**Six-axis robot arm for die-casting cells**

**Who needs it**
- Aluminium foundries, who buy it through the builders of their casting cells.
- It takes hot castings out of the die and cools them in a quench tank. People do this today in heat and spray.

**What we sell**
- A six-axis industrial robot arm on its own pedestal, with a gripper for die castings.
- 800 a year.
- Mid-priced capital equipment: cost matters, but a stopped cell costs the buyer more.

**Performance**
- 150 kg at the tool flange, and 3,100 mm reach from the vertical axis to the wrist centre.
- Works all round itself, with no dead sector.
- At least 95°/s on the three main axes and 160°/s on the wrist axes.
- Returns to a taught point within ±0.1 mm.
- Grips castings of up to 14 kg by a round biscuit of 90 to 110 mm.
- Without power the arm stays where it is. Without air the casting stays gripped.

**Fit**
- Tool flange to ISO 9409-1-125-11-M10, so that buyers can fit their own tools.
- Robot's mounting face 750 to 950 mm above the floor.
- Floor footprint within a circle of 1,250 mm.
- At most 1,750 kg complete with pedestal and gripper, for the foundries' cranes.
- Drives and controller stand in a separate cabinet on 400 V three-phase. 24 V and air at 6 bar are at hand.

**Environment**
- Release spray, steam and splashes: IP65 for the arm, IP67 for the wrist.

**Our works**
- We are machine builders. Our mills have three axes, and we have no gear grinder.

The designer's answer:

**What a stretched arm asks for**

The worst steady load is the arm held out level. The payload then hangs 2,985 mm ahead of the shoulder axis A2: 150 × 9.81 × 2.985 = 4.4 kN m. I estimate link arm, forearm and wrist at 220, 160 and 80 kg, which adds about 5.7 kN m. A2 must hold some 10.1 kN m. The base axis A1 lifts nothing, but must swing about 3,100 kg m², of which the payload alone is 150 × 3.315² = 1,650.

**One link beside the forearm**

The joints stand 330 mm out and 645 mm up from the base, then 1,350 mm along the link and 1,420 mm along the forearm, with the wrist line 115 mm above the elbow. The link arm stands wholly to the robot's right, so the forearm folds past it. A fork would need a second beam and two seats in line. The main bearings of the A2 and A3 reducers carry these two joints from one side.

Each joint has a bought servomotor with a spring brake, and a bought cycloidal reducer.

**Taking weight off the shoulder**

The A2 motor gives 28 N m × 280 × 0.85 = 6.66 kN m, and its reducer is rated at 7 kN m. Neither holds 10.1. A larger drive would also have to be carried round by A1.

A counterbalance is lighter. A coil spring that pulls 13 to 19.7 kN over 310 mm must store 9 kJ. At 600 MPa steel holds 1.1 J/cm³, so the wire alone weighs about 63 kg. I use a hydraulic cylinder with a one-litre nitrogen accumulator instead. Its 42 bore and 25 rod leave 895 mm². At 220 bar it pulls 19.7 kN on a lever of 231 mm, which is 4.55 kN m. A2 is left with about 5.6 kN m.

With the link arm leaning right back and the forearm level behind it, A2 needs about 5.85 kN m. A ratio of 250:1 would give 5.95, and a load centre some 70 mm ahead of the flange would use up the difference. Most tools reach further, so the reducer has 280:1.

If the nitrogen is lost, the A2 brake alone carries 10.1 kN m, or 10.8 with the load centre 0.465 m ahead of the flange. That is 10,800 / 280 = 39 N m at the motor, so I take a brake of 45. Two friction faces at a mean radius of 50 mm, with a coefficient of 0.35, need 45 / (2 × 0.35 × 0.05) = 1,290 N of spring. A magnet with 51 cm² of poles lifts that at 0.8 T. The brake's room in the motor is 146 mm across and offers 150 cm², so the motor needn't grow.

**The other joints**

- A1 peaks at 11 kN m, and reaches full speed in about half a second with the arm stretched.
- A3 needs 2.4 kN m for the payload and about 1.1 for the arm. It has 24 × 220 × 0.85 = 4.5 kN m.
- A4 and A5 are rated at 1,000 N m each. A5 can hold 150 kg with its centre 0.68 m from the axis, less what the wrist's own weight takes.
- A6 has 490 N m.

At full stretch the A1 bearings see about 12 kN m of tilt. In an emergency stop I allow 25. The reducer's supplier must confirm that figure.

**Iron where it is stiff, aluminium where it hangs**

Base, column, link arm, wrist neck and swing housing are sand castings in ductile iron. At 800 a year the patterns pay, and cores give hollow sections that plate could only reach with much welding. The shapes get 1.5° of draft and 4 mm of machining stock.

The link is a box with 15 mm walls. A2's peak of 15 kN m plus the counterbalance bends it with about 20 MPa, so stiffness rules, not strength.

The forearm is cast in A356-T6. In iron it would weigh some 50 kg more, which adds about 0.8 kN m at A2, where there is no room for it. Sixteen M12 screws hold it at the elbow with 70 kN each. Bare screw heads would press the aluminium with 630 MPa; hardened washers bring this to about 230. By friction the joint passes 16 × 70 × 0.15 × 0.074 = 12 kN m against A3's peak of 9. It slips once the screws keep less than 51 kN. Since 230 MPa exceeds the casting's yield strength, settling and creep must be worked out; a steel ring under the heads would spread the load.

**Three motions through one wrist**

The A4 and A5 motors sit on the forearm's rear face. At the wrist, their 18 kg would load A3 with another 180 N m. Two tubular shafts, 40 across, run forward to spur stages of 18:104 and 18:72. The A6 motor sits inside the forearm, and its shaft runs through the A5 tube.

The reducers come last in each line. The A5 bevels then carry 25 N m at a radius of 35 mm, or 0.7 kN. With the reducer at the rear they would carry 29 kN on teeth only 10 mm wide. The reducers also divide the gears' backlash by 26 to 105.

Our three-axis mills aren't fit for spiral bevels, so ours are straight, finely milled, hardened and lapped in pairs. A gear maker grinds the spur teeth.

**More than a full turn**

A1 turns ±185°, so a fixed stop would block it. The column's lug pushes a slider along a channel in the base instead. One degree past the range, a steel tube on the slider meets the channel's end. The tube bears the drive's 44 kN at 170 MPa. In a crash it must take 5.2 kJ in 26 mm, at about 200 kN, and is then replaced.

The cables lie in a loop on a tray in the base and rise through the hollow A1 reducer. The twist spreads over 420 mm, which is 440° per metre. The power cores are PTFE-insulated and lie loose in a braid. A conduit then loops past shoulder and elbow. The resolver cables end in a sealed box on the column's tail.

**Pedestal**

A frame of box sections would need many joints. One rolled shell, 900 across with a 10 mm wall, needs one seam and two flanges. Under 25 kN m it leans by 0.03 mrad, or 0.1 mm at the stretched tool. An adapter plate, faced on both sides, carries the locating pins.

**Gripper**

A centring gripper would drag a biscuit that stands off-centre, and strain the die. Three jaws with a cylinder each find it by themselves. A 40 mm piston at 6 bar pushes with 754 N, of which I count on 680 after friction. With 0.4 assumed for the teeth, 3 × 680 × 0.4 = 816 N, against 137 N for a 14 kg casting. That is a straight pull; the tilt of a casting held off its centre, and its swing in a fast stop, are still to be calculated. A check valve in each cylinder keeps the pressure if the air fails.

**Building and servicing**

The machine goes up from the floor: pedestal, base, A1 reducer, column, A2 unit, link arm, A3 unit, forearm. The cable set follows, and the connector plate slides in with its tail. The wrist is built on a bench and slid on. The long shafts then go in from the rear, before their motors. A hatch of 140 × 72 mm reaches the A6 motor's plugs. Each joint has a gauge cartridge for finding zero.

**Check against the brief**

- Payload 150 kg: to be tested. On estimated masses and with a charged counterbalance, A2's rated torque of 6.66 kN m suffices by about 1.1 kN m at full stretch forwards. With the link arm leaning right back and the forearm level behind it, about 0.8 is left. A5 sets the limit: the load centre must lie less than 0.68 − 0.215 = 0.465 m ahead. Leaning back with such a load, A2 needs 5.85 + 1.47 × 0.465 = 6.53 kN m. That is too close for estimated masses, so the arm must be weighed before this limit is promised.
- Reach: met to the nearest millimetre, 330 + 1,345 + 1,425 = 3,100 mm, with A2 at its lower limit of 5° above level.
- No dead sector: met, ±185°.
- Speed: met by the motors' top speeds, 4,500 × 6 / 280 = 96°/s for A2, the slowest main axis, and 180°/s for the slowest wrist axis. To lift the stretched arm at 95°/s, A2 needs 5.6 × 1.66 / 0.85 = 11 kW from a 6 kW motor. That can only be a short burst, and is to be tested. First the maker must confirm 24 N m at 4,430 rpm, or A2 needs a larger motor.
- ±0.1 mm: to be tested. No encoder sits on a joint's output.
- Biscuits: met, the jaws close from 126 to 79 mm. The grip on 14 kg is to be tested.
- Hot castings: not shown. The jaw cylinders bear 150 °C; how hot biscuit and quench make them has to be found before release.
- Loss of power or air: brakes on all six axes and check valves on all three jaws; holding to be tested. If the counterbalance loses its nitrogen, the A2 brake must hold up to 39 N m, and is rated at 45. The brakes of A3 to A6 still need a specified torque; A3's must hold 4,200 / 220 = 19 N m.
- Tool flange: met, eleven M10 and a 10 mm pin on 125 mm, pilot 160, bore 80.
- Mounting height: met, 835 mm in 750 to 950. Footprint: met, 1,100 mm of 1,250.
- Mass: met, about 1,570 kg of 1,750.
- Cabinet and supplies: met. Two plugs on the base lead to the cabinet; the gripper takes 24 V and air from the cell.
- IP65: missed as drawn, and to be tested once plugs and cable ends are sealed. IP67: to be tested. The cable ways in base, column and forearm aren't sealed, so motors, plugs, reducers and the board's box must keep the water out themselves. The base's motor socket and the plugs of the A1 and A2 motors can't yet, because no round cable seal closes on loose power cores. Their entries need seals with a hole for each core. So do the open jacket ends of the A3 to A6 motor cables in the column, or water creeps along inside to the plugs. The socket's seal must pass 34 cores of 1 to 10 mm². How its holes lie, and what squeezes them shut, has still to be worked out.
- Cost: not costed.

Weak spots that I accept: straight bevels run louder than spiral ones. The long shafts turn at up to 4,900 rpm, below an estimated whirling speed of 6,600. The give of splines and motor shafts lowers that. By how much stays open until calculated, and the tubes may have to be widened. The A2 and A3 stop segments are reamed with their reducers and stay paired. The life of the twisted cables and the crushing force of the A1 stop's tube must be proven.

**Wet plugs**

The model that follows still has the unsealed core entries. They hold up its release.

design.py (build123d, millimetres) builds the pieces and their assembly, and ends with product, the parts list, where each made piece names the folder of its shop programs. Its other words: bodies: what moves as one, the first standing still; joins: how the copies of a body hold; joints: a tree, each at 0 in the pose drawn; stops: copies that meet at the end of a range; loops: pins that close a linkage; couples: gears, screws, belts and cables; order: each copy with the way it comes from, and how far; show: about six seconds of the product at work; stands: false if it is held, hung or bolted down; mounted: what a wall, door or bench holds; yearly: how many are made in a year; spec: the ratings, loads, sizes and flows of such a product; drives: what moves each axis; tools: tool points with their payload; harnesses: wires and cables with their ends, holds and runs, cut to length; tolerances: datums, sizes and fits that matter, by piece. Part 1 of 6:

FILE: design.py
"""Six-axis industrial arm, 150 kg at 3,100 mm, on a pedestal, with a three-jaw gripper for die castings."""
import math
from bisect import bisect
from functools import cache
from itertools import accumulate, count
from typing import NamedTuple

from build123d import *


# ---------------------------------------------------------------- Kinds of feature
PITCH = {3: 0.5, 4: 0.7, 5: 0.8, 6: 1, 8: 1.25, 10: 1.5, 12: 1.75, 16: 2, 20: 2.5, 24: 3}  # ISO 261, coarse
CLEARANCE = {3: 3.4, 4: 4.5, 5: 5.5, 6: 6.6, 8: 9, 10: 11, 12: 13.5, 16: 17.5, 24: 26}  # ISO 273, medium
COUNTERBORE = {3: 6.5, 4: 8, 5: 10, 6: 11, 8: 14.5, 10: 18, 12: 20, 16: 26, 24: 50}
HEAD = {3: (5.5, 2.5), 4: (7, 3), 5: (8.5, 4), 6: (10, 5), 8: (13, 6), 10: (16, 8), 12: (18, 10), 16: (24, 14)}  # ISO 4762: head, key
LEAD_IN = 0.6  # chamfer of every pilot, seat and shaft end
CENTRE = ((0, 0),)


class Bore(NamedTuple):
    """A stepped seat, steps (d, depth) below a face; the first step begins above it.
    cored: the opening that the blank has. fits: the diameters that carry a bearing or a pilot. island: a boss that stays."""
    name: str
    face: Plane
    steps: tuple
    above: float = 0
    cored: float = 0
    spots: tuple = CENTRE
    fits: tuple = ()
    island: float = 0

    def mouths(self):
        """Each step as (d, top, bottom, lead-in)."""
        tops = [self.above] + [-depth for _, depth in self.steps]
        return [(d, top, -depth, LEAD_IN if d in self.fits else 0) for (d, depth), top in zip(self.steps, tops)]

    def profile(self):
        points = [(self.island / 2, self.above)]
        for d, top, bottom, lead in self.mouths():
            points += [(d / 2 + lead, top), (d / 2, top - lead), (d / 2, bottom)] if lead else [(d / 2, top), (d / 2, bottom)]
        return points + [(self.island / 2, points[-1][1])]


class Holes(NamedTuple):
    """Holes below a face. kind: tapped, clear (for a screw of size d), reamed or drilled. sink: how far a counterbore rises above the face;
    washer: its diameter where it takes one. point: the drill's angle; lead: how far it goes past a reamer."""
    name: str
    face: Plane
    spots: tuple
    kind: str
    d: float
    depth: float
    sink: float = 0
    fine: float = 0
    through: bool = False
    washer: float = 0
    point: float = 140
    lead: float = 1

    @property
    def counterbore(self):
        return self.washer or COUNTERBORE[self.d]

    @property
    def pitch(self):
        return self.fine or PITCH[self.d]

    @property
    def drill(self):
        return round(self.d - self.pitch, 2) if self.kind == "tapped" else CLEARANCE[self.d] if self.kind == "clear" else self.d - 0.3 * (self.kind == "reamed")

    @property
    def drilled(self):
        return self.depth + (0 if self.through else 3 * self.pitch if self.kind == "tapped" else self.lead if self.kind == "reamed" else 0)

    def profile(self):
        r = self.drill / 2
        head = [(0, self.sink), (self.counterbore / 2, self.sink), (self.counterbore / 2, 0)] if self.sink else [(0, 0)]
        shank = [(self.d / 2, 0), (self.d / 2, -self.depth), (r, -self.depth)] if self.kind in ("tapped", "reamed") else [(r, 0)]
        tip = 0 if self.through or self.kind == "clear" else r * math.tan(math.radians(90 - self.point / 2))
        return list(dict.fromkeys(head + shank + [(r, -self.drilled), (0, -self.drilled - tip)]))


class Pocket(NamedTuple):
    """A milled flat, pocket or keyway, w by h with corners of radius r, from above a face to depth below it."""
    name: str
    face: Plane
    w: float
    h: float
    r: float
    above: float = 0
    depth: float = 0
    spots: tuple = CENTRE


class Notch(NamedTuple):
    """A groove of 90 degrees along a face's x, through points (x, depth)."""
    name: str
    face: Plane
    path: tuple
    spots: tuple = CENTRE


class Splines(NamedTuple):
    """A fine, flank-centred involute spline with a tooth of the shaft on +X. Its teeth have a gear hob's 20 degrees and full depth"""
    d: float
    module: float
    teeth: int

    @property
    def shift(self):
        return round((self.tip / self.module - self.teeth - 2) / 2, 2)

    @property
    def tip(self):
        return round(self.d - 0.4 * self.module, 2)

    @property
    def bore(self):
        return round(self.d - 4 * self.module, 2)

    @property
    def root(self):
        return round(self.tip - 4.5 * self.module, 2)

    def corners(self, low, high, play=0):
        """The shaft's section between two diameters; with play, the hub's. Each short involute is drawn as two chords"""
        pitch, middle, slope = self.module * self.teeth, 0.55 * low + 0.45 * high, math.tan(math.radians(20))
        involute = lambda d: math.tan(a := math.acos(min(1, pitch * math.cos(math.radians(20)) / d))) - a
        half = lambda d: math.degrees((self.module * (math.pi / 2 + 2 * self.shift * slope) + play) / pitch + involute(pitch) - involute(d))
        return [polar(d / 2, 360 * k / self.teeth + side * half(d)) for k in range(self.teeth) for d, side in ((low, -1), (middle, -1), (high, -1), (high, 1), (middle, 1), (low, 1))]

    def hub(self, play):
        return self.corners(self.root, self.d, play)

    def run_out(self, z, way, long=None):
        """The relief that the hob runs out into, from z on."""
        return (self.root - 0.1, *sorted((z, z + way * (long or RUN_OUT))))


class Round(NamedTuple):
    """A turned shape along Z. outside, inside: corners (d, z) or (d, z, radius) with z rising; square outer corners get the lead-in.
    grooves: (d, z0, z1) on the outside. threads: (d, pitch, z0, z1) on the outside. bore_grooves, bore_threads: the same inside."""
    outside: tuple
    inside: tuple = ()
    grooves: tuple = ()
    threads: tuple = ()
    bore_grooves: tuple = ()
    bore_threads: tuple = ()

    def profile(self):
        """Corners (r, z) or (r, z, radius), once round the half section."""
        low, high = self.outside[0][1], self.outside[-1][1]
        inside = [(0, low)] * (not self.inside or self.inside[0][1] > low and not self.inside[0][0]) + list(self.inside)
        inside += [(0, high)] * (not inside[-1][0] and inside[-1][1] < high)
        loop = [(d / 2, *rest) for d, *rest in (*self.outside, *inside[::-1])]
        corners = []
        for before, here, after in zip(loop[-1:] + loop, loop, loop[1:] + loop[:1]):
            p = complex(*here[:2])
            u, v = p - complex(*before[:2]), complex(*after[:2]) - p
            square = abs(v / u / abs(v / u) - 1j) < 1e-9
            if square and here[0] and len(here) == 2:
                short = min(abs(u), abs(v))
                lead = LEAD_IN if short >= 2 else 0.2 if short > LEAD_IN else 1  # a low step becomes a taper
                corners += [(q.real, q.imag) for q in (p + lead * w / abs(w) for w in (-u, v) if abs(w) > LEAD_IN)]
            else:
                corners.append(here)
        return corners


class Bolts(NamedTuple):
    """A set of socket screws: size, length, spots, and the spot of the dowel that clocks the joint."""
    m: int
    length: int
    spots: tuple
    dowel: tuple = ()


def stepped(z, *steps):
    """Corners (d, z) of a row of cylinders, each (d, the z where it ends)."""
    starts = [z] + [end for _, end in steps]
    return tuple(corner for (d, end), start in zip(steps, starts) for corner in ((d, start), (d, end)))


def polar(r, angle, about=(0, 0)):
    return about[0] + r * math.cos(math.radians(angle)), about[1] + r * math.sin(math.radians(angle))


def ring(d, count, start=0, step=None):
    """Spots on a pitch circle."""
    return tuple(polar(d / 2, start + k * (step or 360 / count)) for k in range(count))


def grid(w, h, about=(0, 0)):
    """Spots at the corners of a rectangle."""
    return tuple((about[0] + a * w / 2, about[1] + b * h / 2) for a, b in ((1, 1), (-1, 1), (-1, -1), (1, -1)))


def facing(way, x=0, y=0, z=0):
    """A face at a point that looks along an axis. Its own x is the piece's X (Y where it looks along X)."""
    normal = [(1 if way[0] == "+" else -1) * (way[1] == axis) for axis in "XYZ"]
    return Plane((x, y, z), x_dir=(0, 1, 0) if way[1] == "X" else (1, 0, 0), z_dir=tuple(normal))


def mirrored(spots):
    """The same spots, seen from the other side."""
    return tuple((x, -y) for x, y in spots)


def places(cut, lift=0):
    """Where a feature's spots lie in its piece."""
    return [cut.face.location * Pos(x, y, lift) for x, y in cut.spots]


# ---------------------------------------------------------------- Axes
# Each link has its own frame: X ahead along it, Y to the robot's left.
PEDESTAL_HIGH = 835
A2_OUT, A2_UP = 330, 645
LINK_LONG = 1350
A4_OFFSET, FOREARM_LONG = 115, 1420
FLANGE_OUT, FLANGE_T = 215, 20
POSE = {"A1": 13, "A2": -81, "A3": 112.5, "A4": 0, "A5": 58.5, "A6": 13}
RANGE = {"A1": (-185, 185), "A2": (-140, -5), "A3": (-120, 168), "A4": (-350, 350), "A5": (-125, 125), "A6": (-350, 350)}
SPEED = {"A1": 105, "A2": 96, "A3": 114, "A4": 190, "A5": 180, "A6": 260}
STOCK, DRAFT = 4, 1.5  # on cast faces: to machine, and to draw from the sand

BASE = Pos(0, 0, PEDESTAL_HIGH) * Rot(0, 0, 180)
COLUMN = BASE * Rot(0, 0, POSE["A1"])
LINK = COLUMN * Pos(A2_OUT, 0, A2_UP) * Rot(0, POSE["A2"], 0)
FOREARM = LINK * Pos(LINK_LONG, 0, 0) * Rot(0, POSE["A3"], 0)
WRIST = FOREARM * Pos(FOREARM_LONG, 0, A4_OFFSET)
NECK = WRIST * Rot(POSE["A4"], 0, 0)
SWING = NECK * Rot(0, POSE["A5"], 0)
TOOL = SWING * Pos(FLANGE_OUT, 0, 0) * Rot(POSE["A6"], 0, 0) * Rot(0, -90, 0)  # z points back into the wrist

SLIP, TIGHT, RUN, EASY = 0.04, 0.03, 0.1, 0.2  # off a pilot, onto a pressed shaft, off a running one, round the widest pilots
SEAT = 0.01  # grip of a bearing: k5 on its shaft, M6 in a housing that holds it fast; a ring that slides has H7. The ball bearings have C3 clearance
SPLINE_12, SPLINE_16, SPLINE_30, SPLINE_42 = Splines(12, 0.5, 21), Splines(16, 0.5, 28), Splines(30, 0.5, 56), Splines(42, 0.5, 80)
SPLINE_PLAY, RUN_OUT = 0.02, 8  # the soft hubs of the long shafts and the coupling slide on their splines in grease
QUENCH_PLAY = 0.12  # in the splines of hardened gears: the quench takes up to 0.1 of it, and retaining compound fills the rest
DOWEL_D, DOWEL_LONG, DOWEL_IN = 10, 24, 9
CORD = 2  # O-rings in the mounting faces, squeezed by a fifth


# ---------------------------------------------------------------- Bought drives
class Reducer(NamedTuple):
    """A two-stage cycloidal reducer along Z from its carrier's face. plate: the carrier's (d, thickness); flange: the case's (d, z0, z1);
    case: its outside; stack: where its rear bearing ends; pinion: (d, x) of the input."""
    name: str
    ratio: float
    kg: float
    d: float
    plate: tuple
    flange: tuple
    case: tuple
    stack: float
    pilot: float
    hollow: float
    pinion: tuple
    cranks: int
    carrier_bolts: Bolts
    case_bolts: Bolts


class Motor(NamedTuple):
    """A servomotor along Z from its flange. cap: (width, length, across corners, chamfer); swivel: how far its sockets are turned from the flange's way."""
    name: str
    kg: float
    side: float
    length: float
    cap: tuple
    pilot: float
    shaft: tuple
    bolts: Bolts
    swivel: float


PILOT_HIGH, PILOT_DEEP = 4, 5
A1_SPIGOT, A2_SPIGOT, A3_SPIGOT, A4_SPIGOT, A5_SPIGOT, A6_SPIGOT = 340, 310, 226, 170, 160, 126
A1_REDUCER = Reducer("hollow cycloidal reducer 5000 Nm, i 240", 240, 88, 360, (366, 45), (412, 85, 110), stepped(46, (360, 85), (412, 110), (A1_SPIGOT - SLIP, 135)), 135,
                     240, 100, (36, -151), 3, Bolts(16, 60, ring(190, 11, -120, 24) + ((-110, 104), (-110, -104)), (polar(135, -60),)), Bolts(12, 45, ring(386, 24, 7.5), (polar(193, 90),)))
A2_REDUCER = Reducer("cycloidal reducer 7000 Nm, i 280", 280, 102, 330, (380, 35), (392, 85, 145), stepped(36, (330, 85), (392, 145), (A2_SPIGOT - SLIP, 149)), 149,
                     280, 0, (50, 0), 3, Bolts(16, 55, tuple(p for a in (0, 90, 180, 270) for p in ring(226, 3, a - 20, 20)), (polar(80, 90),)),
                     Bolts(12, 50, ring(356, 20, 9), (polar(178, 180),)))
A3_REDUCER = Reducer("cycloidal reducer 4500 Nm, i 220", 220, 52, 236, (270, 28), (280, 55, 90),
                     stepped(29, (236, 55), (280, 90), (A3_SPIGOT - SLIP, 94), (A3_SPIGOT - 2, 150), (214, 160)), 160,
                     200, 0, (42, 0), 3, Bolts(12, 40, tuple(p for a in (0, 90, 180, 270) for p in ring(148, 4, a - 29.25, 19.5)), (polar(88, -71),)),
                     Bolts(10, 40, ring(254, 16, 11.25), (polar(127, 0),)))
A4_REDUCER = Reducer("hollow cycloidal reducer 1000 Nm, i 26", 26, 15, 170, (170, 23), (200, 24, 70), stepped(24, (200, 70), (A4_SPIGOT - SLIP, 92)), 92,
                     100, 0, (46, 0), 3, Bolts(8, 35, ring(152, 12, 15), (polar(76, 90),)), Bolts(6, 50, ring(185, 16, 11.25)))
A5_REDUCER = Reducer("cycloidal reducer 1000 Nm, i 40", 40, 10, 160, (156, 16), (190, 40, 60), stepped(17, (A5_SPIGOT - SLIP, 40), (190 - SLIP, 60), (A5_SPIGOT - 2, 65)), 65,
                     78, 0, (22, 0), 2, Bolts(10, 70, ring(100, 4, 54, 24) + ring(100, 4, 234, 24)), Bolts(8, 25, ring(175, 12, 15)))
A6_REDUCER = Reducer("cycloidal reducer 500 Nm, i 105", 105, 5.5, 126, (104, 22), (164, 9, 23), stepped(9, (164, 23), (A6_SPIGOT - SLIP, 49)), 49,
                     90, 0, (18, 0), 2, Bolts(8, 20, ring(54, 12, 15)), Bolts(6, 25, ring(146, 12, 15)))

MOTOR_FLANGE, MOTOR_SHOULDER = 14, 8  # the shoulder of a splined shaft stands before the flange
MOTOR_RIB, MOTOR_SEAM = 4, 1.5
MAIN_MOTOR = Motor("AC servomotor 400 V, 28 Nm and 21.5 A at stall, 6 kW at 3000 rpm, up to 4500 rpm, with 24 V brake of 45 Nm and resolver",
                    29, 176, 290, (130, 55, 152, 3), 130, (32, 58), Bolts(12, 30, ring(200, 4, 45)), 0)
ELBOW_MOTOR = Motor("AC servomotor 400 V, 24 Nm and 17 A at stall, 4.5 kW at 3000 rpm, up to 4300 rpm, with 24 V brake and resolver",
                    23, 166, 315, (134, 26, 144, 3), 110, (24, 50), Bolts(10, 35, ring(165, 4, 45)), -90)
WRIST_MOTOR = Motor("AC servomotor 400 V, 8 Nm and 6.8 A at stall, 2.8 kW at 4500 rpm, up to 5000 rpm, with 24 V brake and resolver",
                    9, 120, 208, (120, 16, 110, 13), 95, (SPLINE_16.d, 30), Bolts(8, 30, ring(130, 4, 45)), -35)
HAND_MOTOR = Motor("AC servomotor 400 V, 6 Nm and 4.8 A at stall, 1.8 kW at 4000 rpm, up to 4800 rpm, with 24 V brake and resolver",
                    5.5, 96, 180, (96, 14, 70, 2), 80, (SPLINE_16.d, 23), Bolts(6, 25, ring(100, 4, 45)), 180)
SOCKET_OUT, SOCKET_APART, SOCKET_NOSE, SOCKET_BACK = 21, 44, 26, 26  # angled sockets: off the motor's side, apart, to the mouth, from the cap
KEYS = {24: (8, 4, 3.3), 32: (10, 5, 3.3)}  # DIN 6885: width, depth in shaft, in hub
CIRCLIPS = {12: (11.5, 1, 1.8), 17: (16.2, 1, 2.3), 30: (28.6, 1.5, 3.5), 42: (39.5, 1.75, 4.5)}  # DIN 471: groove, thickness, width
BORE_CIRCLIP = (37, 1.5, 3.4)  # DIN 472 for a bore of 35: groove, thickness, width
BEARINGS = {"6001": (12, 28, 8), "6003": (17, 35, 10), "5901": (12, 24, 16), "6006": (30, 55, 13), "61814": (70, 90, 10), "GE40": (40, 62, 28)}
NEEDLE_PROUD = 1.5  # the two-piece inner ring of the NKIB 5901 is so much wider than its outer ring
TRUNK_D, CONDUIT_D, BRANCH_D, RESOLVER_D, DATA_D = 22, 28, 18, 5.4, 4
CLAMP_LONG, CLAMPS = 30, {CONDUIT_D: (59, 48, 40), TRUNK_D: (50, 42, 33)}  # DIN 3015-1 sizes 4 and 3: width, height with both plates, pitch
ACROSS, TRUNK_ACROSS = (((0, pitch / 2), (0, -pitch / 2)) for _, _, pitch in CLAMPS.values())
A1_SEAL, PINION_SEAL, TRUNNION_SEAL = (90, 110, 12), (17, 35, 7), (70, 85, 7)  # DIN 3760: shaft, bore, width
WAVE_WASHERS = {28: (23, 0.3, 1.4), 55: (47, 0.5, 2)}  # by their bore: inside, sheet, working height
ELBOW_WASHER, WRIST_WASHER = (24, 13, 3), (15, 8.4, 1.6)  # hardened; they spread a 12.9 screw's preload on aluminium
END_WASHER, SEALING_WASHER = (15, 5.3, 2), (9, 5.2, 1)  # DIN 7349 and DIN 7603, for M5


def groove(d, z, way=1):
    """The DIN 471 groove on a shaft of diameter d, for a ring that bears at z."""
    return (CIRCLIPS[d][0], *sorted((z, z + way * (CIRCLIPS[d][1] + 0.1))))


def oil_port(name, face, depth, sink=6, spots=CENTRE):
    """DIN 3852 port, M10 x 1."""
    return Holes(name, face, spots, "tapped", 10, depth, sink, fine=1, through=True)


def plugged(name, face, sink=6):
    """A blind M10 x 1 for the user's fittings, shut by a screw plug."""
    return Holes(name, face, CENTRE, "tapped", 10, 11, sink, fine=1)


def earth_point(face, through=False):
    """An M8 for a protective conductor's ring lug, in a spot face that is kept bare."""
    return Holes("Earth screw", face, CENTRE, "tapped", 8, 15, 5, through=through, washer=32)


# ---------------------------------------------------------------- Mastering and end stops
HOLDER_T, GAUGE_GAP, NOTCH_DEEP = 12, 2, 1.2
STUD_D, STUD_SHANK, STUD_IN, STUD_HIGH, POST_TALL = 12, 6, 8, 8, 30


def zero_port(name, face, sink=0):
    """The thread of a gauge cartridge, through its holder."""
    return Holes(name, face, CENTRE, "tapped", 10, HOLDER_T, sink, fine=1, through=True)


def zero_notch(face, long=STUD_D + 2):
    return Notch("Mastering notch", face, ((-long / 2, NOTCH_DEEP), (long / 2, NOTCH_DEEP)))


def stud_seat(face, spot=(0, 0)):
    return Holes("Notch stud", face, (spot,), "reamed", STUD_SHANK, STUD_IN + 1)


BUFFER_D, BUFFER_LONG, BUFFER_STUD, BUFFER_TRAVEL = 40, 26, 14, 10


class Stop(NamedTuple):
    """A stop segment against the flange of a reducer's case: hardened dowels take the blow, and four of the case's screws hold it on. angle: its middle, on the link arm.
    Radii of its back, buffers and horns; angles from its middle to a horn's heel, the foot's end and a buffer's face; dowel: (d, length, spots); notch: (r, angle)."""
    gear: Reducer
    t: float
    angle: float
    back: float
    buffer: float
    horn: float
    heel: float
    foot: float
    half: float
    bolts: Bolts
    dowel: tuple
    notch: tuple

    @property
    def z(self):
        return self.gear.flange[1] - self.t

    def on_case(self, spots):
        return tuple(polar(math.hypot(x, y), math.degrees(math.atan2(y, x)) + self.angle) for x, y in spots)

    def takes(self, spot):
        """Whether the case's screw at a spot goes on into the segment."""
        return any(math.dist(spot, other) < 1 for other in self.on_case(self.bolts.spots))

    def buffers(self):
        faces = (Plane(Rot(0, 0, side * self.half) * facing(way, self.buffer, -side * BUFFER_LONG, self.t / 2).location) for side, way in ((1, "+Y"), (-1, "-Y")))
        return [Holes("Buffer", face, CENTRE, "tapped", 12, BUFFER_STUD + 1) for face in faces]

    def cuts(self):
        """The dowels' holes are blind, drilled and reamed through those of the case's flange, and the link arm covers their other ends."""
        top, (d, long, spots), (_, z0, z1) = facing("+Z", z=self.t), self.dowel, self.gear.flange
        return (Holes("Screws", top, self.bolts.spots, "tapped", self.bolts.m, self.t, through=True), Holes("Dowels", top, spots, "reamed", d, long - (z1 - z0) + 1.5, point=118, lead=0),
                stud_seat(top, polar(*self.notch))._replace(depth=self.t, through=True), *self.buffers())

    def gauge(self, seat, angle):
        """The face of the cartridge's holder on the other link."""
        return Plane(seat.location * Pos(*polar(self.notch[0], angle), self.z - STUD_HIGH - GAUGE_GAP - HOLDER_T) * Rot(180, 0, 0))


# The buffers meet their lugs 2 degrees past each end of the range. Dowels and screws
A2_STOP = Stop(A2_REDUCER, 40, -36, 198, 212, 232, 8, 34, 45, Bolts(12, 110, ring(356, 4, -27, 18)), (16, 90, ring(360, 3, -18, 18)), (216, 31))
A3_STOP = Stop(A3_REDUCER, 25, 67.5, 141, 165, 186, -2, 40, 19, Bolts(10, 80, ring(254, 4, -33.75, 22.5)), (12, 50, ring(258, 3, -22.5, 22.5)), (165, 0))


# ---------------------------------------------------------------- Pedestal
FLOOR_D, FLOOR_BORE, FLOOR_T = 1100, 800, 25
SHELL_D, SHELL_T, SHELL_GAP = 900, 10, 1.5
TOP_T, TOP_BORE, ADAPTER_D = 30, 560, 890  # the top flange is faced after welding, and the adapter plate on both sides
SHELL_HIGH = PEDESTAL_HIGH - FLOOR_T - 2 * TOP_T
ANCHOR_D, ANCHORS = 18, ring(1056, 16, 11.25)
LIFTING_D, LIFTING_HOLES = 40, ring(1014, 4, 45)
BLOCK_OUT, BLOCK_WIDE, BLOCK_HIGH, BLOCK_Z = 533, 96, 65, 685

# ---------------------------------------------------------------- Base
FOOT_T, BELL_TOP, BOX_FLOOR, BOX_TOP, BOX_BACK = 24, 225, 55, 270, -463
FOOT_SIDE = ((377, -258, 60), (377, -195, 80), (355, -135, 120), (355, 135, 120), (377, 195, 80), (377, 258, 60))
BELL = ((0, 10), (349, 10), (348, 27), (296, 42, 60), (254, 180, 80), (212, 219), (209, BELL_TOP + STOCK), (0, BELL_TOP + STOCK))
SUMP_FLOOR = 194  # the floor under the A1 reducer closes its oil room, with a shaft seal round the centre tube
SUMP = ((0, SUMP_FLOOR), (162, SUMP_FLOOR, 3), (164, 260), (0, 260))
BELL_ROOM = ((0, -20), (286, -20), (274, 40, 60), (234, 172, 40), (164, 180, 20), (74, 180, 6), (68, 170, 4), (48, 170), (48, 260), (0, 260))
SUMP_DRAIN = oil_port("A1 drain", facing("-Y", 0, -222, SUMP_FLOOR + 3), 12, 26)
TRAY_D, TRAY_T, TRAY_PLAY = 588, 2, 0.5  # the loop of the A1 cables lies on it; the base stands on its foot and only keeps the tray in
BOX = ((-200, BOX_FLOOR, 6), (200, BOX_FLOOR, 6), (135, BOX_TOP + STOCK, 10), (-135, BOX_TOP + STOCK, 10))
BOX_ROOM = ((-160, 72, 15), (160, 72, 15), (112, 228, 15), (-112, 228, 15))
BASE_BOLTS = grid(630, 460) + grid(460, 630)
BASE_PIN_D, BASE_PINS, JACKING_HOLES = 8, grid(270, 676), grid(270, 556)
KNOCK_OUT_D = 7  # under the locating pins, to drive them out
PLATE_T, PLATE_OUTLINE = 4, ((-196, 58, 6), (196, 58, 6), (134, 266, 6), (-134, 266, 6))
PLATE_BOLTS = Bolts(6, 12, ((-177, -72), (177, -72), (120, -250), (-120, -250)))
X30_AT, X30_CUT, X31_AT, X31_D, EARTH_AT = (80, -135), (36, 84), (-45, -130), 20, (135, -100)
EARTH_NUT = 6.8
X30_GRID = (32, 103)  # heavy-duty bulkhead housing, size 16B
X30_BOLTS = Bolts(4, 8, grid(*X30_GRID, X30_AT))
COVER_R, COVER_HALF, COVER_T = (219, 380), 122, 8
COVER_BOLTS = Bolts(8, 20, tuple((x, side * y) for x, y in ((-213, 108), (-276.5, 25), (-345, 108)) for side in (1, -1)))
GAUGE_R, GAUGE_WAY = 298, 147
GAUGE_AT, GAUGE_BLOCK = (*polar(GAUGE_R, GAUGE_WAY), 236), (74, 40, 20)
GAUGE_BOLTS = Bolts(8, 30, ((26, 0), (-26, 0)))
SWEEP_Z = GAUGE_AT[2] + GAUGE_BLOCK[2] + POST_TALL + GAUGE_GAP  # the milled undersides of the column's lug and gauge arm
# Drag stop of A1. One degree past the range, a steel tube on its slider meets the channel's end. The tube bears the drive's 44 kN unharmed; in a run at full speed it folds up
# at some 200 kN, takes the 5.2 kJ of the stretched and loaded arm, and is replaced. The slider's shoulders reach under the column's lug, which keeps it from tipping
STOP_X, STOP_TRAVEL, STOP_AT, STOP_PIN, STOP_HIGH = -246, 58, -55, (32, 26), 68
STOP_WIDE, STOP_LONG, STOP_DEEP, STOP_PLAY = 42, 46, 30, 0.4
CRUSH_D, CRUSH_BORE, CRUSH_FREE, CRUSH_SEAT, CRUSH_STROKE = 25, 17, 40, 4, 26
STOP_LEDGE, STOP_SHOULDER = STOP_DEEP - 2, SWEEP_Z - 1 - BOX_TOP + STOP_DEEP
CRUSH_SEATS = tuple(Bore("Tube seat", facing(way, 0, side * STOP_LONG / 2, STOP_DEEP / 2), ((CRUSH_D + EASY, CRUSH_SEAT),)) for way, side in (("+Y", 1), ("-Y", -1)))
SHELF_T, SHELF_WIDE = 8, 84  # the connector plate carries the trunk's clamp on a shelf, and slides in with the cable set
BASE_CLAMP = facing("+Z", -316, 50, 82)
EARTH_BAR, EARTH_BAR_X, EARTH_WAYS = (10, 80, 12), -108, tuple(7 * k - 24.5 for k in range(8))  # on the shelf, a terminal for each protective conductor
EARTH_BAR_BOLTS, EARTH_SCREW = Bolts(4, 20, ring(68, 2, 90)), Bolts(8, 12, CENTRE)
EARTH_BAR_THREADS = tuple((EARTH_BAR_X, y) for _, y in EARTH_BAR_BOLTS.spots)
BASE_EARTH = earth_point(facing("-X", -440, -75, 90))
BASE_CUTS = (
    Bore("Mounting face", facing("-Z"), ((930, 0),), STOCK + 1, 540),
    Holes("Locating pins", facing("-Z"), BASE_PINS, "reamed", BASE_PIN_D, FOOT_T + 1, through=True),
    Holes("Hold-down bolts", facing("-Z"), BASE_BOLTS, "clear", 24, FOOT_T),
    Bore("Tray rebate", facing("-Z"), ((TRAY_D + 1, TRAY_T + TRAY_PLAY),), 0, 560),
    Holes("Jacking threads", facing("-Z"), JACKING_HOLES, "tapped", 12, FOOT_T - 3, through=True),
    Bore("A1 seat", facing("+Z", z=BELL_TOP), ((426, 0), (A1_SPIGOT + EASY, 27)), STOCK + 1, 326, fits=(A1_SPIGOT + EASY,)),
    Bore("Seal seat", facing("+Z", z=SUMP_FLOOR), ((A1_SEAL[1], A1_SEAL[2]),), 0, 94, fits=(A1_SEAL[1],)),
    Pocket("Top of the box", facing("+Z", -320, 0, BOX_TOP), 330, 310, 25, STOCK + 1),
    Pocket("Stop channel", facing("+Z", STOP_X, 0, BOX_TOP), STOP_WIDE, 2 * (STOP_TRAVEL + CRUSH_FREE) + STOP_LONG, 6, 0, STOP_DEEP),
    Pocket("Gauge ledge", facing("+Z", GAUGE_AT[0], GAUGE_AT[1] + 7, GAUGE_AT[2]), 100, 56, 10, 40),
    Bore("Bolt seats", facing("+Z", z=FOOT_T - 2), ((50, 0),), 5, spots=BASE_BOLTS),
    Holes("A1 case", facing("+Z", z=BELL_TOP), A1_REDUCER.case_bolts.spots, "tapped", 12, 24),
    Holes("A1 dowel", facing("+Z", z=BELL_TOP), mirrored(A1_REDUCER.case_bolts.dowel), "reamed", DOWEL_D, DOWEL_IN + 2),
    Holes("Cover", facing("+Z", z=BOX_TOP), COVER_BOLTS.spots, "tapped", 8, 15),
    Holes("Gauge block", facing("+Z", *GAUGE_AT), GAUGE_BOLTS.spots, "tapped", 8, 14),
    Pocket("Connector face", facing("-X", BOX_BACK, 0, 163), 440, 260, 25, STOCK + 1),
    Holes("Connector plate", facing("-X", BOX_BACK), PLATE_BOLTS.spots, "tapped", 6, 12),
    BASE_EARTH,
    SUMP_DRAIN._replace(through=False),
    Holes("Drain way", SUMP_DRAIN.face, CENTRE, "drilled", 8, 64),
)

# ---------------------------------------------------------------- Column
COLUMN_FOOT = BELL_TOP + A1_REDUCER.flange[2]
COLUMN_FLOOR, COLUMN_WALL = 375, 17
A2_FACE, A2_MOTOR_Y, BARREL_R = -100, -65, 192
UPRIGHT = Plane((0, 0, 0), x_dir=(0, 0, 1), z_dir=(0, 1, 0))  # rows that rise: z, x0, x1, y0, y1, n
SHOULDER = ((331, -212, 212, -212, 212, 2), (365, -234, 256, -228, 236, 2), (420, -215, 390, -160, 228, 2.1), (480, -140, 462, -112, 210, 2.3),
            (560, -55, 494, -96, 182, 2.6), (645, 35, 502, -92, 146, 2.8), (740, 122, 470, -90, 104, 3), (812, 255, 380, -80, 40, 3))
CHIN_BACK = (44, 20, 3)  # the core stands back from the overhang above the lug, so that the wall keeps its thickness there
SHOULDER_CORE = (*((z, x0, x1 - back, *rest) for (z, x0, x1, *rest), back in zip(SHOULDER[1:], CHIN_BACK)), *SHOULDER[1 + len(CHIN_BACK):-1])
TAIL = ((-566, -130, 20, 526, 590, 2.4), (-538, -165, 66, 502, 604, 2.8), (-475, -172, 112, 478, 609, 3.2), (-380, -168, 148, 440, 608, 3.4),
        (-200, -162, 170, 368, 604, 3.6), (-60, -158, 166, 348, 600, 3.8), (60, -125, 130, 350, 610, 3.4), (150, -70, 90, 370, 600, 3))
BOWL = ((119, -76, 40), (119, 118, 100), (-300, 122, 70), (-300, -138, 50), (-60, -138, 100))
MOTOR_POCKET = (148, polar(140, 152), 70)
A1_MOTOR_SEAT = facing("+Z", A1_REDUCER.pinion[1], 0, 440)
A2_MOTOR_SEAT = facing("+Y", A2_OUT, A2_MOTOR_Y, A2_UP)
A2_SEAT = facing("-Y", A2_OUT, A2_FACE, A2_UP)
A1_SEAT = facing("-Z", z=COLUMN_FOOT)
LUG = ((226, SWEEP_Z - STOCK, 4), (338, SWEEP_Z - STOCK, 8), (338, 310, 8), (276, 319, 14), (270, 385), (226, 385))
LUG_WIDE, LUG_WAIST = 50, 36  # it strikes the drag stop with its milled waist
LUG_ROOT = ((-22, 312), (22, 312), (52, 370, 30), (52, 392), (-52, 392), (-52, 370, 30))  # spreads the blow into the shoulder
GAUGE_ARM = ((200, 345), (223, 337), (225, 316, 4), (276, 316, 4), (279, SWEEP_Z - STOCK, 3), (312, SWEEP_Z - STOCK, 3), (312, 303, 3), (287, 303, 1), (285, 330, 8), (226, 385), (200, 385))
GAUGE_ARM_WAY, EAR_WIDE = 132, 26
A2_LUGS, A2_LUG = ((151, 175), (-102, -78)), (194, 227, 81)  # angles about A2; radii and height. They stay as cast, and the reducer's flange turns over them
BALANCER_Y, PIN_D, PIN_COLLAR, PIN_IN = -215, 40, 16, 34
PIVOT = facing("-Y", -510, BALANCER_Y + 14 + PIN_COLLAR, 545)
RDC_SEAT, RDC_BOX, RDC_WALL, RDC_FLOOR, LID_T = facing("+Z", -417, -58, 612), (156, 142, 78), 5, 6, 12
RDC_BOLTS = Bolts(6, 16, grid(90, 116, (-8, 0)))
RDC_SLOT_X, RDC_SLOT = 54, (24, 100)
FLOOR_SEAT = facing("+Z", 0, 0, COLUMN_FLOOR - 3)
BRACKET_SEAT, BRACKET_T, STANDOFF = facing("+Z", 0, 0, 394), 8, 60  # two standoffs lengthen the stretch of the trunk that A1 twists
BRACKET_BOLTS = Bolts(8, 20, ((0, 69), (0, -69)))
TAIL_CLAMP = Plane((-300, -215, 415), x_dir=(0, -1, 0), z_dir=(0, 0, 1))
SLEEVE_D, A1_INPUT_RING, A2_INPUT_WAY = 96, 53, A2_REDUCER.pinion[0] + 10
FORK_HOLES = ((84, 158, 516), (-14, 146, 516), (100, 202, 436), (-2, 200, 436))
A1_CARRIER_HOLES = Holes("A1 carrier", FLOOR_SEAT, A1_REDUCER.carrier_bolts.spots, "clear", 16, 37)
A2_CARRIER_HOLES = Holes("A2 carrier", A2_MOTOR_SEAT, A2_REDUCER.carrier_bolts.spots, "clear", 16, 35)
COLUMN_PORT = oil_port("A1 oil", FLOOR_SEAT, 37, 6, (polar(68, 36),))
BOWL_DRAIN = Holes("Bowl drain", A1_SEAT, mirrored(((0, 196),)), "drilled", 12, COLUMN_FLOOR - COLUMN_FOOT + STOCK, through=True)  # spray runs off outside the reducer
A2_GAUGE_WAY = 115
A1_ZERO = zero_port("A1 zero", facing("+Z", *polar(GAUGE_R, GAUGE_ARM_WAY), SWEEP_Z + HOLDER_T), 5)
A2_ZERO = zero_port("A2 zero", A2_STOP.gauge(A2_SEAT, A2_GAUGE_WAY), 5)
COLUMN_EARTH, TAIL_WINDOW = earth_point(facing("+Z", -349, 98, 606)), facing("+Y", -452, 40, 550)
COLUMN_CUTS = (
    Bore("A1 seat", A1_SEAT, ((440, 0), (A1_REDUCER.pilot, PILOT_HIGH), (SLEEVE_D, 42)), STOCK + 1, 86, fits=(A1_REDUCER.pilot, SLEEVE_D)),
    Bore("A1 pinion", A1_SEAT, ((A1_INPUT_RING + CORD, 0.8 * CORD), (48, 46)), 0, 40, ((A1_REDUCER.pinion[1], 0),)),
    Pocket("Lug underside", facing("-Z", 283, 0, SWEEP_Z), 122, LUG_WIDE + 24, 10, STOCK + 1),
    Pocket("Lug waist", facing("-Z", 251, 0, SWEEP_Z), 68, 24, 8, 0, 23, ring(LUG_WAIST + 24, 2, 90)),
    Bore("Gauge arm underside", facing("-Z", *polar(GAUGE_R - 2, GAUGE_ARM_WAY), SWEEP_Z), ((52, 0),), STOCK + 1),
    Holes("A1 dowel", A1_SEAT, A1_REDUCER.carrier_bolts.dowel, "reamed", DOWEL_D, DOWEL_LONG - DOWEL_IN + 1),
    BOWL_DRAIN,
    Bore("Sleeve seat", FLOOR_SEAT, ((112, 0),), 5, 86),
    Pocket("A1 motor face", A1_MOTOR_SEAT, 204, 204, 25, STOCK + 1),
    Bore("A1 motor pilot", A1_MOTOR_SEAT, ((MAIN_MOTOR.pilot, PILOT_DEEP),), 0, 118, fits=(MAIN_MOTOR.pilot,)),
    Pocket("Box pad", RDC_SEAT, 186, 172, 25, STOCK + 1),
    Pocket("Clamp pad", TAIL_CLAMP, 48, 92, 8, STOCK + 1),
    A1_CARRIER_HOLES._replace(sink=6),
    Holes("A1 motor", A1_MOTOR_SEAT, MAIN_MOTOR.bolts.spots, "tapped", 12, 20),
    Holes("Cable bracket", BRACKET_SEAT, BRACKET_BOLTS.spots, "tapped", 8, 16),
    Holes("Box", RDC_SEAT, RDC_BOLTS.spots, "tapped", 6, 12),
    Holes("Clamp", TAIL_CLAMP, ACROSS, "tapped", 6, 14),
    COLUMN_PORT,
    A1_ZERO,
    A2_ZERO,
    COLUMN_EARTH,
    Bore("A2 seat", A2_SEAT, ((386, 0), (A2_REDUCER.pilot, PILOT_HIGH), (A2_INPUT_WAY, 40)), STOCK + 1, A2_INPUT_WAY - 12, fits=(A2_REDUCER.pilot,)),
    Bore("Balancer pivot", PIVOT, ((90, 0), (PIN_D, PIN_IN + 1)), STOCK + 1, fits=(PIN_D,)),
    Holes("Balancer pivot", PIVOT.offset(-PIN_IN - 1), CENTRE, "tapped", 10, 19),
    Bore("A2 motor seat", A2_MOTOR_SEAT, ((256, 0), (MAIN_MOTOR.pilot, PILOT_DEEP)), STOCK + 1, A2_INPUT_WAY, fits=(MAIN_MOTOR.pilot,)),
    A2_CARRIER_HOLES,
    Holes("A2 dowel", A2_SEAT.offset(-PILOT_HIGH), A2_REDUCER.carrier_bolts.dowel, "reamed", DOWEL_D, DOWEL_LONG - DOWEL_IN - PILOT_HIGH + 1),
    Holes("A2 motor", A2_MOTOR_SEAT, MAIN_MOTOR.bolts.spots, "tapped", 12, 20),
    *(Holes("Fork pocket thread", facing("+Y", *at), CENTRE, "tapped", 16, 20, 46) for at in FORK_HOLES),
)

# ---------------------------------------------------------------- Link arm
HUB_SEAT = facing("+Y", 0, A2_FACE - A2_REDUCER.flange[2])
A3_FACE = -200
HEAD_SEAT = facing("+Y", LINK_LONG, A3_FACE - A3_REDUCER.flange[2])
BEAM = ((-30, -312, -262, -110, 120, 2.6), (80, -346, -236, -160, 166, 3), (210, -366, -198, -168, 170, 3.6), (330, -374, -208, -158, 156, 4),
        (560, -384, -218, -142, 148, 4.2), (760, -390, -228, -125, 142, 4.2), (1050, -393, -243, -112, 130, 4.2), (1190, -391, -240, -112, 122, 4),
        (1270, -386, -268, -112, 114, 3.6), (1350, -376, -300, -104, 104, 3.4))
BEAM_WALL = 15
BEAM_ROOM = ((100, -334, -246, -146, 151, 3.1), (212, -349, -216, -150, 152, 3.6), *((x, y0 + BEAM_WALL, y1 - BEAM_WALL, z0 + BEAM_WALL, z1 - BEAM_WALL, n) for x, y0, y1, z0, z1, n in BEAM[3:7]),
             (1130, -378, -270, -96, 108, 4), (1200, -377, -312, -90, 96, 4))
HUB = ((0, 241), (197, 241), (197, 268, 30), (150, 318, 70), (0, 334))
HUB_ROOM = ((0, 200), (149, 200), (149, 262, 20), (120, 298, 40), (0, 312))
HEAD_OUTLINE = ((0, 286), (141, 286), (141, 310, 10), (130, 322, 20), (118, 384, 36), (0, 392))
HEAD_ROOM = ((0, 280), (109, 280), (109, 347), (105, 351), (105, 364, 6), (0, 366))  # the A3 reducer reaches into the head
LEVER_AT, LEVER_R, LEVER_T = (24, 250), 46, 58
CRANK = facing("+Y", LEVER_AT[0], BALANCER_Y - 14 - PIN_COLLAR, LEVER_AT[1])
LINK_CLAMPS, LINK_WINDOWS = (facing("-Y", 150, -366), facing("-Y", 1080, -395)), (335, 920)
LINK_BOSSES = ((545, 100), (700, 100))
LINK_EARTH = earth_point(facing("-Y", 290, -380, 70))
HEAD_PLUG = plugged("Head plug", facing("-Z", LINK_LONG + 54, -301, -125), 10)
A2_CASE_HOLES = Holes("A2 case", facing("-Y", 0, HUB_SEAT.origin.Y - 28), A2_REDUCER.case_bolts.spots, "clear", 12, 28, 95)
A3_CASE_HOLES = Holes("A3 case", facing("-Y", LINK_LONG, HEAD_SEAT.origin.Y - 20), A3_REDUCER.case_bolts.spots, "clear", 10, 20, 84)
LINK_PORTS = oil_port("A2 oil", facing("-Y", 0, -319), 24, 18, (polar(90, 130), polar(90, 230)))
LINK_CUTS = (
    Bore("A2 seat", HUB_SEAT, ((400, 0), (A2_SPIGOT + EASY, PILOT_DEEP)), STOCK + 1, 296, fits=(A2_SPIGOT + EASY,)),
    Bore("A3 seat", HEAD_SEAT, ((290, 0), (A3_SPIGOT, PILOT_DEEP), (A3_SPIGOT - 1, 61), (216, 72)), STOCK + 1, 206, fits=(A3_SPIGOT,)),
    Bore("Balancer pin", CRANK, ((96, 0), (PIN_D, PIN_IN + 1)), STOCK + 1, PIN_D - 12, fits=(PIN_D,)),
    Holes("Balancer pin", CRANK.offset(-PIN_IN - 1), CENTRE, "tapped", 10, LEVER_T - PIN_IN - 1, through=True),
    Holes("A2 dowel", HUB_SEAT, A2_REDUCER.case_bolts.dowel, "reamed", DOWEL_D, DOWEL_LONG - DOWEL_IN + 1),
    Holes("A3 dowel", HEAD_SEAT, A3_REDUCER.case_bolts.dowel, "reamed", DOWEL_D, DOWEL_LONG - DOWEL_IN + 1),
    *(Pocket("Clamp pad", pad, 56, 96, 8, 2 * STOCK) for pad in LINK_CLAMPS),
    A2_CASE_HOLES,
    A3_CASE_HOLES,
    *(Holes("Clamp", pad, ACROSS, "tapped", 6, 14) for pad in LINK_CLAMPS),
    Holes("Dress pack bosses", facing("-Y", 0, -398), LINK_BOSSES, "tapped", 10, 16),
    LINK_PORTS,
    LINK_EARTH,
    HEAD_PLUG,
    Pocket("Type plate seat", facing("+Y", 385, -214.5, -13), 92, 60, 10, 9),
)

# ---------------------------------------------------------------- Forearm
ARM_BACK, ARM_SEAM, ARM_WALL, A3_MOTOR_Y, ELBOW_R = -120, 889, 9, -162, 126
ARM = ((-124, -156, 108, 100, 234, 7), (-90, -155, 106, 100, 235, 6.5), (-30, -150, 90, 100, 236, 5), (40, -144, 82, 100, 238, 4.4), (150, -134, 82, 86, 238, 3.6),
       (300, -128, 94, 38, 238, 2.8), (460, -124, 106, 10, 238, 2.35), (660, -122, 114, -2, 237, 2.1), (893, -121, 121, -6, 236, 2))
ARM_ROOM = ((-92, -130, 76, 112, 220, 4), (-30, -138, 76, 111, 226, 4.4), *((x, y0 + ARM_WALL, y1 - ARM_WALL, z0 + ARM_WALL, z1 - ARM_WALL, n) for x, y0, y1, z0, z1, n in ARM[3:8]),
            (858, -113, 112, 3, 228, 2.02))
# The haunch rises from the elbow's hub and spreads its load into the arm's right side and floor
HAUNCH = ((-10, -112, 112, -188, -144, 3), (45, -116, 136, -193, -130, 3.6), (85, -112, 194, -194, -98, 3.6),
          (120, -108, 244, -192, -44, 3), (170, -100, 225, -168, -44, 3), (222, -70, 110, -108, -60, 3))
HAUNCH_ROOM = ((-72, -126, -90, 116, 150, 2), (-25, -160, -76, 113, 178, 2), (60, -170, -76, 108, 184, 2), (122, -173, -100, 78, 176, 2), (170, -162, -94, 92, 168, 2),
               (212, -116, -90, 110, 146, 2))  # the arm's core reaches into it
HAUNCH_BLEND = 16
MODULE, PINION_TEETH, A4_TEETH, A5_TEETH, TRAIN_TEETH = 1.5, 18, 104, 72, 38  # spur stages of the wrist
SHAFT_UP = 50
A4_LINE = (-math.sqrt((MODULE * (PINION_TEETH + A4_TEETH) / 2) ** 2 - SHAFT_UP**2), SHAFT_UP)
A5_LINE = (math.sqrt((MODULE * (PINION_TEETH + A5_TEETH) / 2) ** 2 - SHAFT_UP**2), SHAFT_UP)
A4_WAY, A5_WAY = (math.degrees(math.atan2(z, y)) for y, z in (A4_LINE, A5_LINE))
REAR_FACE = facing("-X", ARM_BACK, 0, A4_OFFSET)
MOUTH = facing("+X", ARM_SEAM, 0, A4_OFFSET)
MOUTH_PILOT, MOUTH_DEEP, MOUTH_D = 232, 4, 198
WRIST_BOLTS = Bolts(8, 100, ring(218, 11, A4_WAY + 30, 30), (polar(108, A4_WAY + 165),))
A3_SEAT = facing("-Y", 0, A3_FACE)
A3_MOTOR_SEAT = facing("+Y", 0, A3_MOTOR_Y)
A3_LUG, A3_LUG_SPAN, A3_GAUGE_WAY = (144, 186, 54), (-103.5, -73.5), 177.5  # the lug stays as cast, and the link arm sweeps over it
A3_ZERO = zero_port("A3 zero", A3_STOP.gauge(A3_SEAT, A3_GAUGE_WAY), 5)
HATCH, HATCH_SIZE, HATCH_RIM, HATCH_T = facing("-Y", 640, -126, 105), (140, 72), 15, 3  # a hand reaches the A6 motor's plugs through it
HATCH_BOLTS, HATCH_FRAME = Bolts(5, 12, grid(148, 80)), 20  # its frame goes on inside the wall
ARM_PADS, ARM_PAD, ARM_PAD_TOP = ((-88, -32), (285, -28), (663, -24)), (36, 112), 250
INLET = facing("-Y", 277, -170, 124)
COLLAR, COLLAR_BOLTS = (84, 50, 34), Bolts(6, 45, ((32, 0), (-32, 0)))
OUTLET, OUTLET_SIZE = facing("-Z", 232, 28, 108), (84, 62)
ARM_CLIP, CLIP_AT = facing("+Y", 96, 84, 122), (0, 24, 11)
ARM_EARTH = earth_point(facing("+Y", 284, 98, 112), through=True)._replace(depth=18)
# Sixteen screws at 70 kN on their washers press the T6 casting with 230 MPa, and pass 12 kN m by friction
A3_CARRIER_HOLES = Holes("A3 carrier", A3_MOTOR_SEAT.offset(-16), A3_REDUCER.carrier_bolts.spots, "clear", 12, 22, 63, washer=24.5)
ARM_PORT = oil_port("Plugged port", facing("+Y", 453, 103, 98), 24, 10)
ARM_PLUG = plugged("Rear plug", facing("+Y", -91, 102, 185))
FOREARM_CUTS = (
    Bore("A3 seat", A3_SEAT, ((276, 0), (A3_REDUCER.pilot, PILOT_HIGH)), STOCK + 1, 88, fits=(A3_REDUCER.pilot,)),
    Pocket("Hatch face", HATCH, 190, 122, 20, STOCK + 1),
    Pocket("Conduit face", INLET, 108, 76, 10, STOCK + 1),
    Holes("Hatch", HATCH, HATCH_BOLTS.spots, "tapped", 5, 12),
    A3_ZERO,
    Holes("A3 dowel", A3_SEAT.offset(-PILOT_HIGH), A3_REDUCER.carrier_bolts.dowel, "reamed", DOWEL_D, DOWEL_LONG - DOWEL_IN - PILOT_HIGH + 1),
    Holes("Conduit flange", INLET, COLLAR_BOLTS.spots, "tapped", 6, 14),
    Pocket("A3 motor face", A3_MOTOR_SEAT, 160, 160, 16, STOCK + 1),
    Bore("A3 motor pilot", A3_MOTOR_SEAT, ((ELBOW_MOTOR.pilot, PILOT_DEEP),), 0, 88, fits=(ELBOW_MOTOR.pilot,)),
    Bore("Clip pad", ARM_CLIP, ((30, 0),), STOCK + 1),
    A3_CARRIER_HOLES,
    Holes("A3 motor", A3_MOTOR_SEAT, ELBOW_MOTOR.bolts.spots, "tapped", 10, 24),
    Holes("Clip", ARM_CLIP, CENTRE, "tapped", 6, 14, through=True),
    ARM_PORT,
    ARM_PLUG,
    ARM_EARTH,
    Bore("Wrist seat", MOUTH, ((256, 0), (MOUTH_PILOT, MOUTH_DEEP)), STOCK + 1, MOUTH_D - 2, fits=(MOUTH_PILOT,)),
    Holes("Wrist", MOUTH.offset(-MOUTH_DEEP), WRIST_BOLTS.spots, "tapped", 8, 18),
    Holes("Wrist dowel", MOUTH.offset(-MOUTH_DEEP), WRIST_BOLTS.dowel, "reamed", DOWEL_D, DOWEL_LONG - DOWEL_IN + 1),
    Pocket("Motor face", facing("-X", ARM_BACK, -24, 170), 290, 150, 10, STOCK + 1),
    Bore("Motor pilots", REAR_FACE, ((WRIST_MOTOR.pilot, PILOT_DEEP),), 0, 54, mirrored((A4_LINE, A5_LINE)), (WRIST_MOTOR.pilot,)),
    Holes("Motors", REAR_FACE, tuple((y + a, z + b) for y, z in mirrored((A4_LINE, A5_LINE)) for a, b in WRIST_MOTOR.bolts.spots), "tapped", 8, 19),
    Pocket("Load pads", facing("+Z", z=ARM_PAD_TOP), 56, 132, 10, STOCK + 1, spots=ARM_PADS),
    Holes("Load pads", facing("+Z", z=ARM_PAD_TOP), tuple((x, y + b) for x, y in ARM_PADS for b in (-40, 0, 40)), "tapped", 8, 12),
)

# ---------------------------------------------------------------- Wrist castings (from the wrist centre)
HOUSING_BACK, HOUSING_FRONT, HOUSING_FLOOR = ARM_SEAM - MOUTH_DEEP - FOREARM_LONG, -415, -493
NECK_BACK = HOUSING_FRONT + A4_REDUCER.flange[2]

NECK_FLANGE, NECK_HALF, NECK_R, NECK_FRONT, NECK_MOUTH = (172, 20), 52, 62, 48, 76
NECK_ROWS = ((-335, -67, 67, -67, 67, 2), (-240, -58, 58, -59, 59, 2.1), (-150, -52, 52, -50, 50, 2.6), (-80, -50, 50, -47, 47, 3.2), (-20, -50, 50, -47, 47, 3.5))
NECK_ROOM = ((0, -355), (23, -355), (23, -318), (52, -310, 8), (38, -140), (36, -82, 8), (23, -76), (23, -39), (34, -39), (34, 70), (0, 70))
TUBE_FRONT_SEAT, TUBE_REAR_SEAT = -68, -326  # the front bearing locates the tube; the rear one slides on a wave washer
TRAIN_APART = 108
IDLER_AT = (TRAIN_APART / 2, math.sqrt((MODULE * TRAIN_TEETH) ** 2 - (TRAIN_APART / 2) ** 2))
CARTRIDGE_D, CARTRIDGE_SPIGOT = 70, 46
CARTRIDGE_BOLTS = Bolts(5, 20, ring(57, 4, 45))
NECK_SEAT = facing("-X", NECK_BACK)
A5_SEAT = facing("+Y", 0, NECK_HALF)
NECK_PORT = oil_port("A5 oil", facing("+Z", -298, 0, 62), 21)
A4_GAUGE, A5_GAUGE_R, WRIST_EAR = (94, 135), 86, 22
A4_ZERO = zero_port("A4 zero", facing("+X", NECK_BACK + NECK_FLANGE[1], *polar(*A4_GAUGE)))
A5_NOTCH = zero_notch(facing("-Y", -A5_GAUGE_R, -NECK_HALF - 1), 24)
NECK_CUTS = (
    Bore("A4 seat", NECK_SEAT, ((190, 0), (A4_REDUCER.pilot, PILOT_DEEP), (55, TUBE_REAR_SEAT + WAVE_WASHERS[55][2] - NECK_BACK)), STOCK + 1, 44, fits=(A4_REDUCER.pilot, 55)),
    Bore("Screw face", facing("+X", NECK_BACK + NECK_FLANGE[1]), ((214, 0),), 6, island=137),
    Holes("A4 carrier", NECK_SEAT, A4_REDUCER.carrier_bolts.spots, "clear", 8, NECK_FLANGE[1]),
    Holes("A4 dowel", NECK_SEAT, A4_REDUCER.carrier_bolts.dowel, "reamed", DOWEL_D, NECK_FLANGE[1], through=True),
    Bore("Gear room", facing("+X", NECK_FRONT), ((NECK_MOUTH, NECK_FRONT + 43), (55, NECK_FRONT - TUBE_FRONT_SEAT)), 0, 44, fits=(NECK_MOUTH, 55)),
    Bore("A5 seat", A5_SEAT, ((164, 0), (A5_REDUCER.pilot, 30)), STOCK + 1, fits=(A5_REDUCER.pilot,)),
    Holes("A5 carrier", A5_SEAT, A5_REDUCER.carrier_bolts.spots, "tapped", 10, 18),
    Bore("Cartridge seat", facing("-Y", 0, -NECK_HALF), ((140, 0), (CARTRIDGE_SPIGOT, 26)), STOCK + 1, fits=(CARTRIDGE_SPIGOT,)),
    Holes("Cartridge", facing("-Y", 0, -NECK_HALF), CARTRIDGE_BOLTS.spots, "tapped", 5, 9),
    Bore("Notch pad", A5_NOTCH.face, ((28, 0),), STOCK),
    A5_NOTCH,
    A4_ZERO,
    NECK_PORT,
)
FORK_HALF, LEFT_FACE, RIGHT_FACE, TRAIN_FLOOR, CHEEK_D = 55, 92, 94, 72, 208
NOSE_END = 172
NOSE = ((68, -80, 80, -7, 7, 4), (85, -82, 82, -30, 30, 4), (105, -84, 84, -57, 57, 3.2), (125, -85, 85, -77, 77, 2.5), (148, -86, 86, -85, 85, 2.1), (NOSE_END + STOCK, -86, 86, -86, 86, 2))
CHEEK = (73, (TRAIN_APART, 0), 52)
TRAIN_BOLTS = Bolts(5, 16, ring(124, 5, 80, 50) + tuple(polar(44, a, CHEEK[1]) for a in (-80, 0, 80)))
A6_SEAT = facing("+X", NOSE_END)
LEFT_SEAT, RIGHT_SEAT = facing("+Y", 0, LEFT_FACE), facing("-Y", 0, -RIGHT_FACE)
SWING_PORT = oil_port("A6 oil", facing("+Z", 124, 0, 66), 46, 20)
SWING_PLUGS = (plugged("Cheek plug", facing("+Z", 0, 74, 101)), plugged("Nose plug", facing("+Z", 133, 46, 60), 22))
A5_ZERO = zero_port("A5 zero", facing("-Y", -A5_GAUGE_R, -FORK_HALF - HOLDER_T), 5)
HOLDER_SEAT, HOLDER_X, HOLDER_WIDE, A6_GAUGE_X = facing("+Z", z=82.5), (142, 213), 20, 203
HOLDER_BOLTS = Bolts(5, 20, ((150, 0), (164, 0)))
A6_ZERO = zero_port("A6 zero", facing("+Z", A6_GAUGE_X, 0, HOLDER_T))
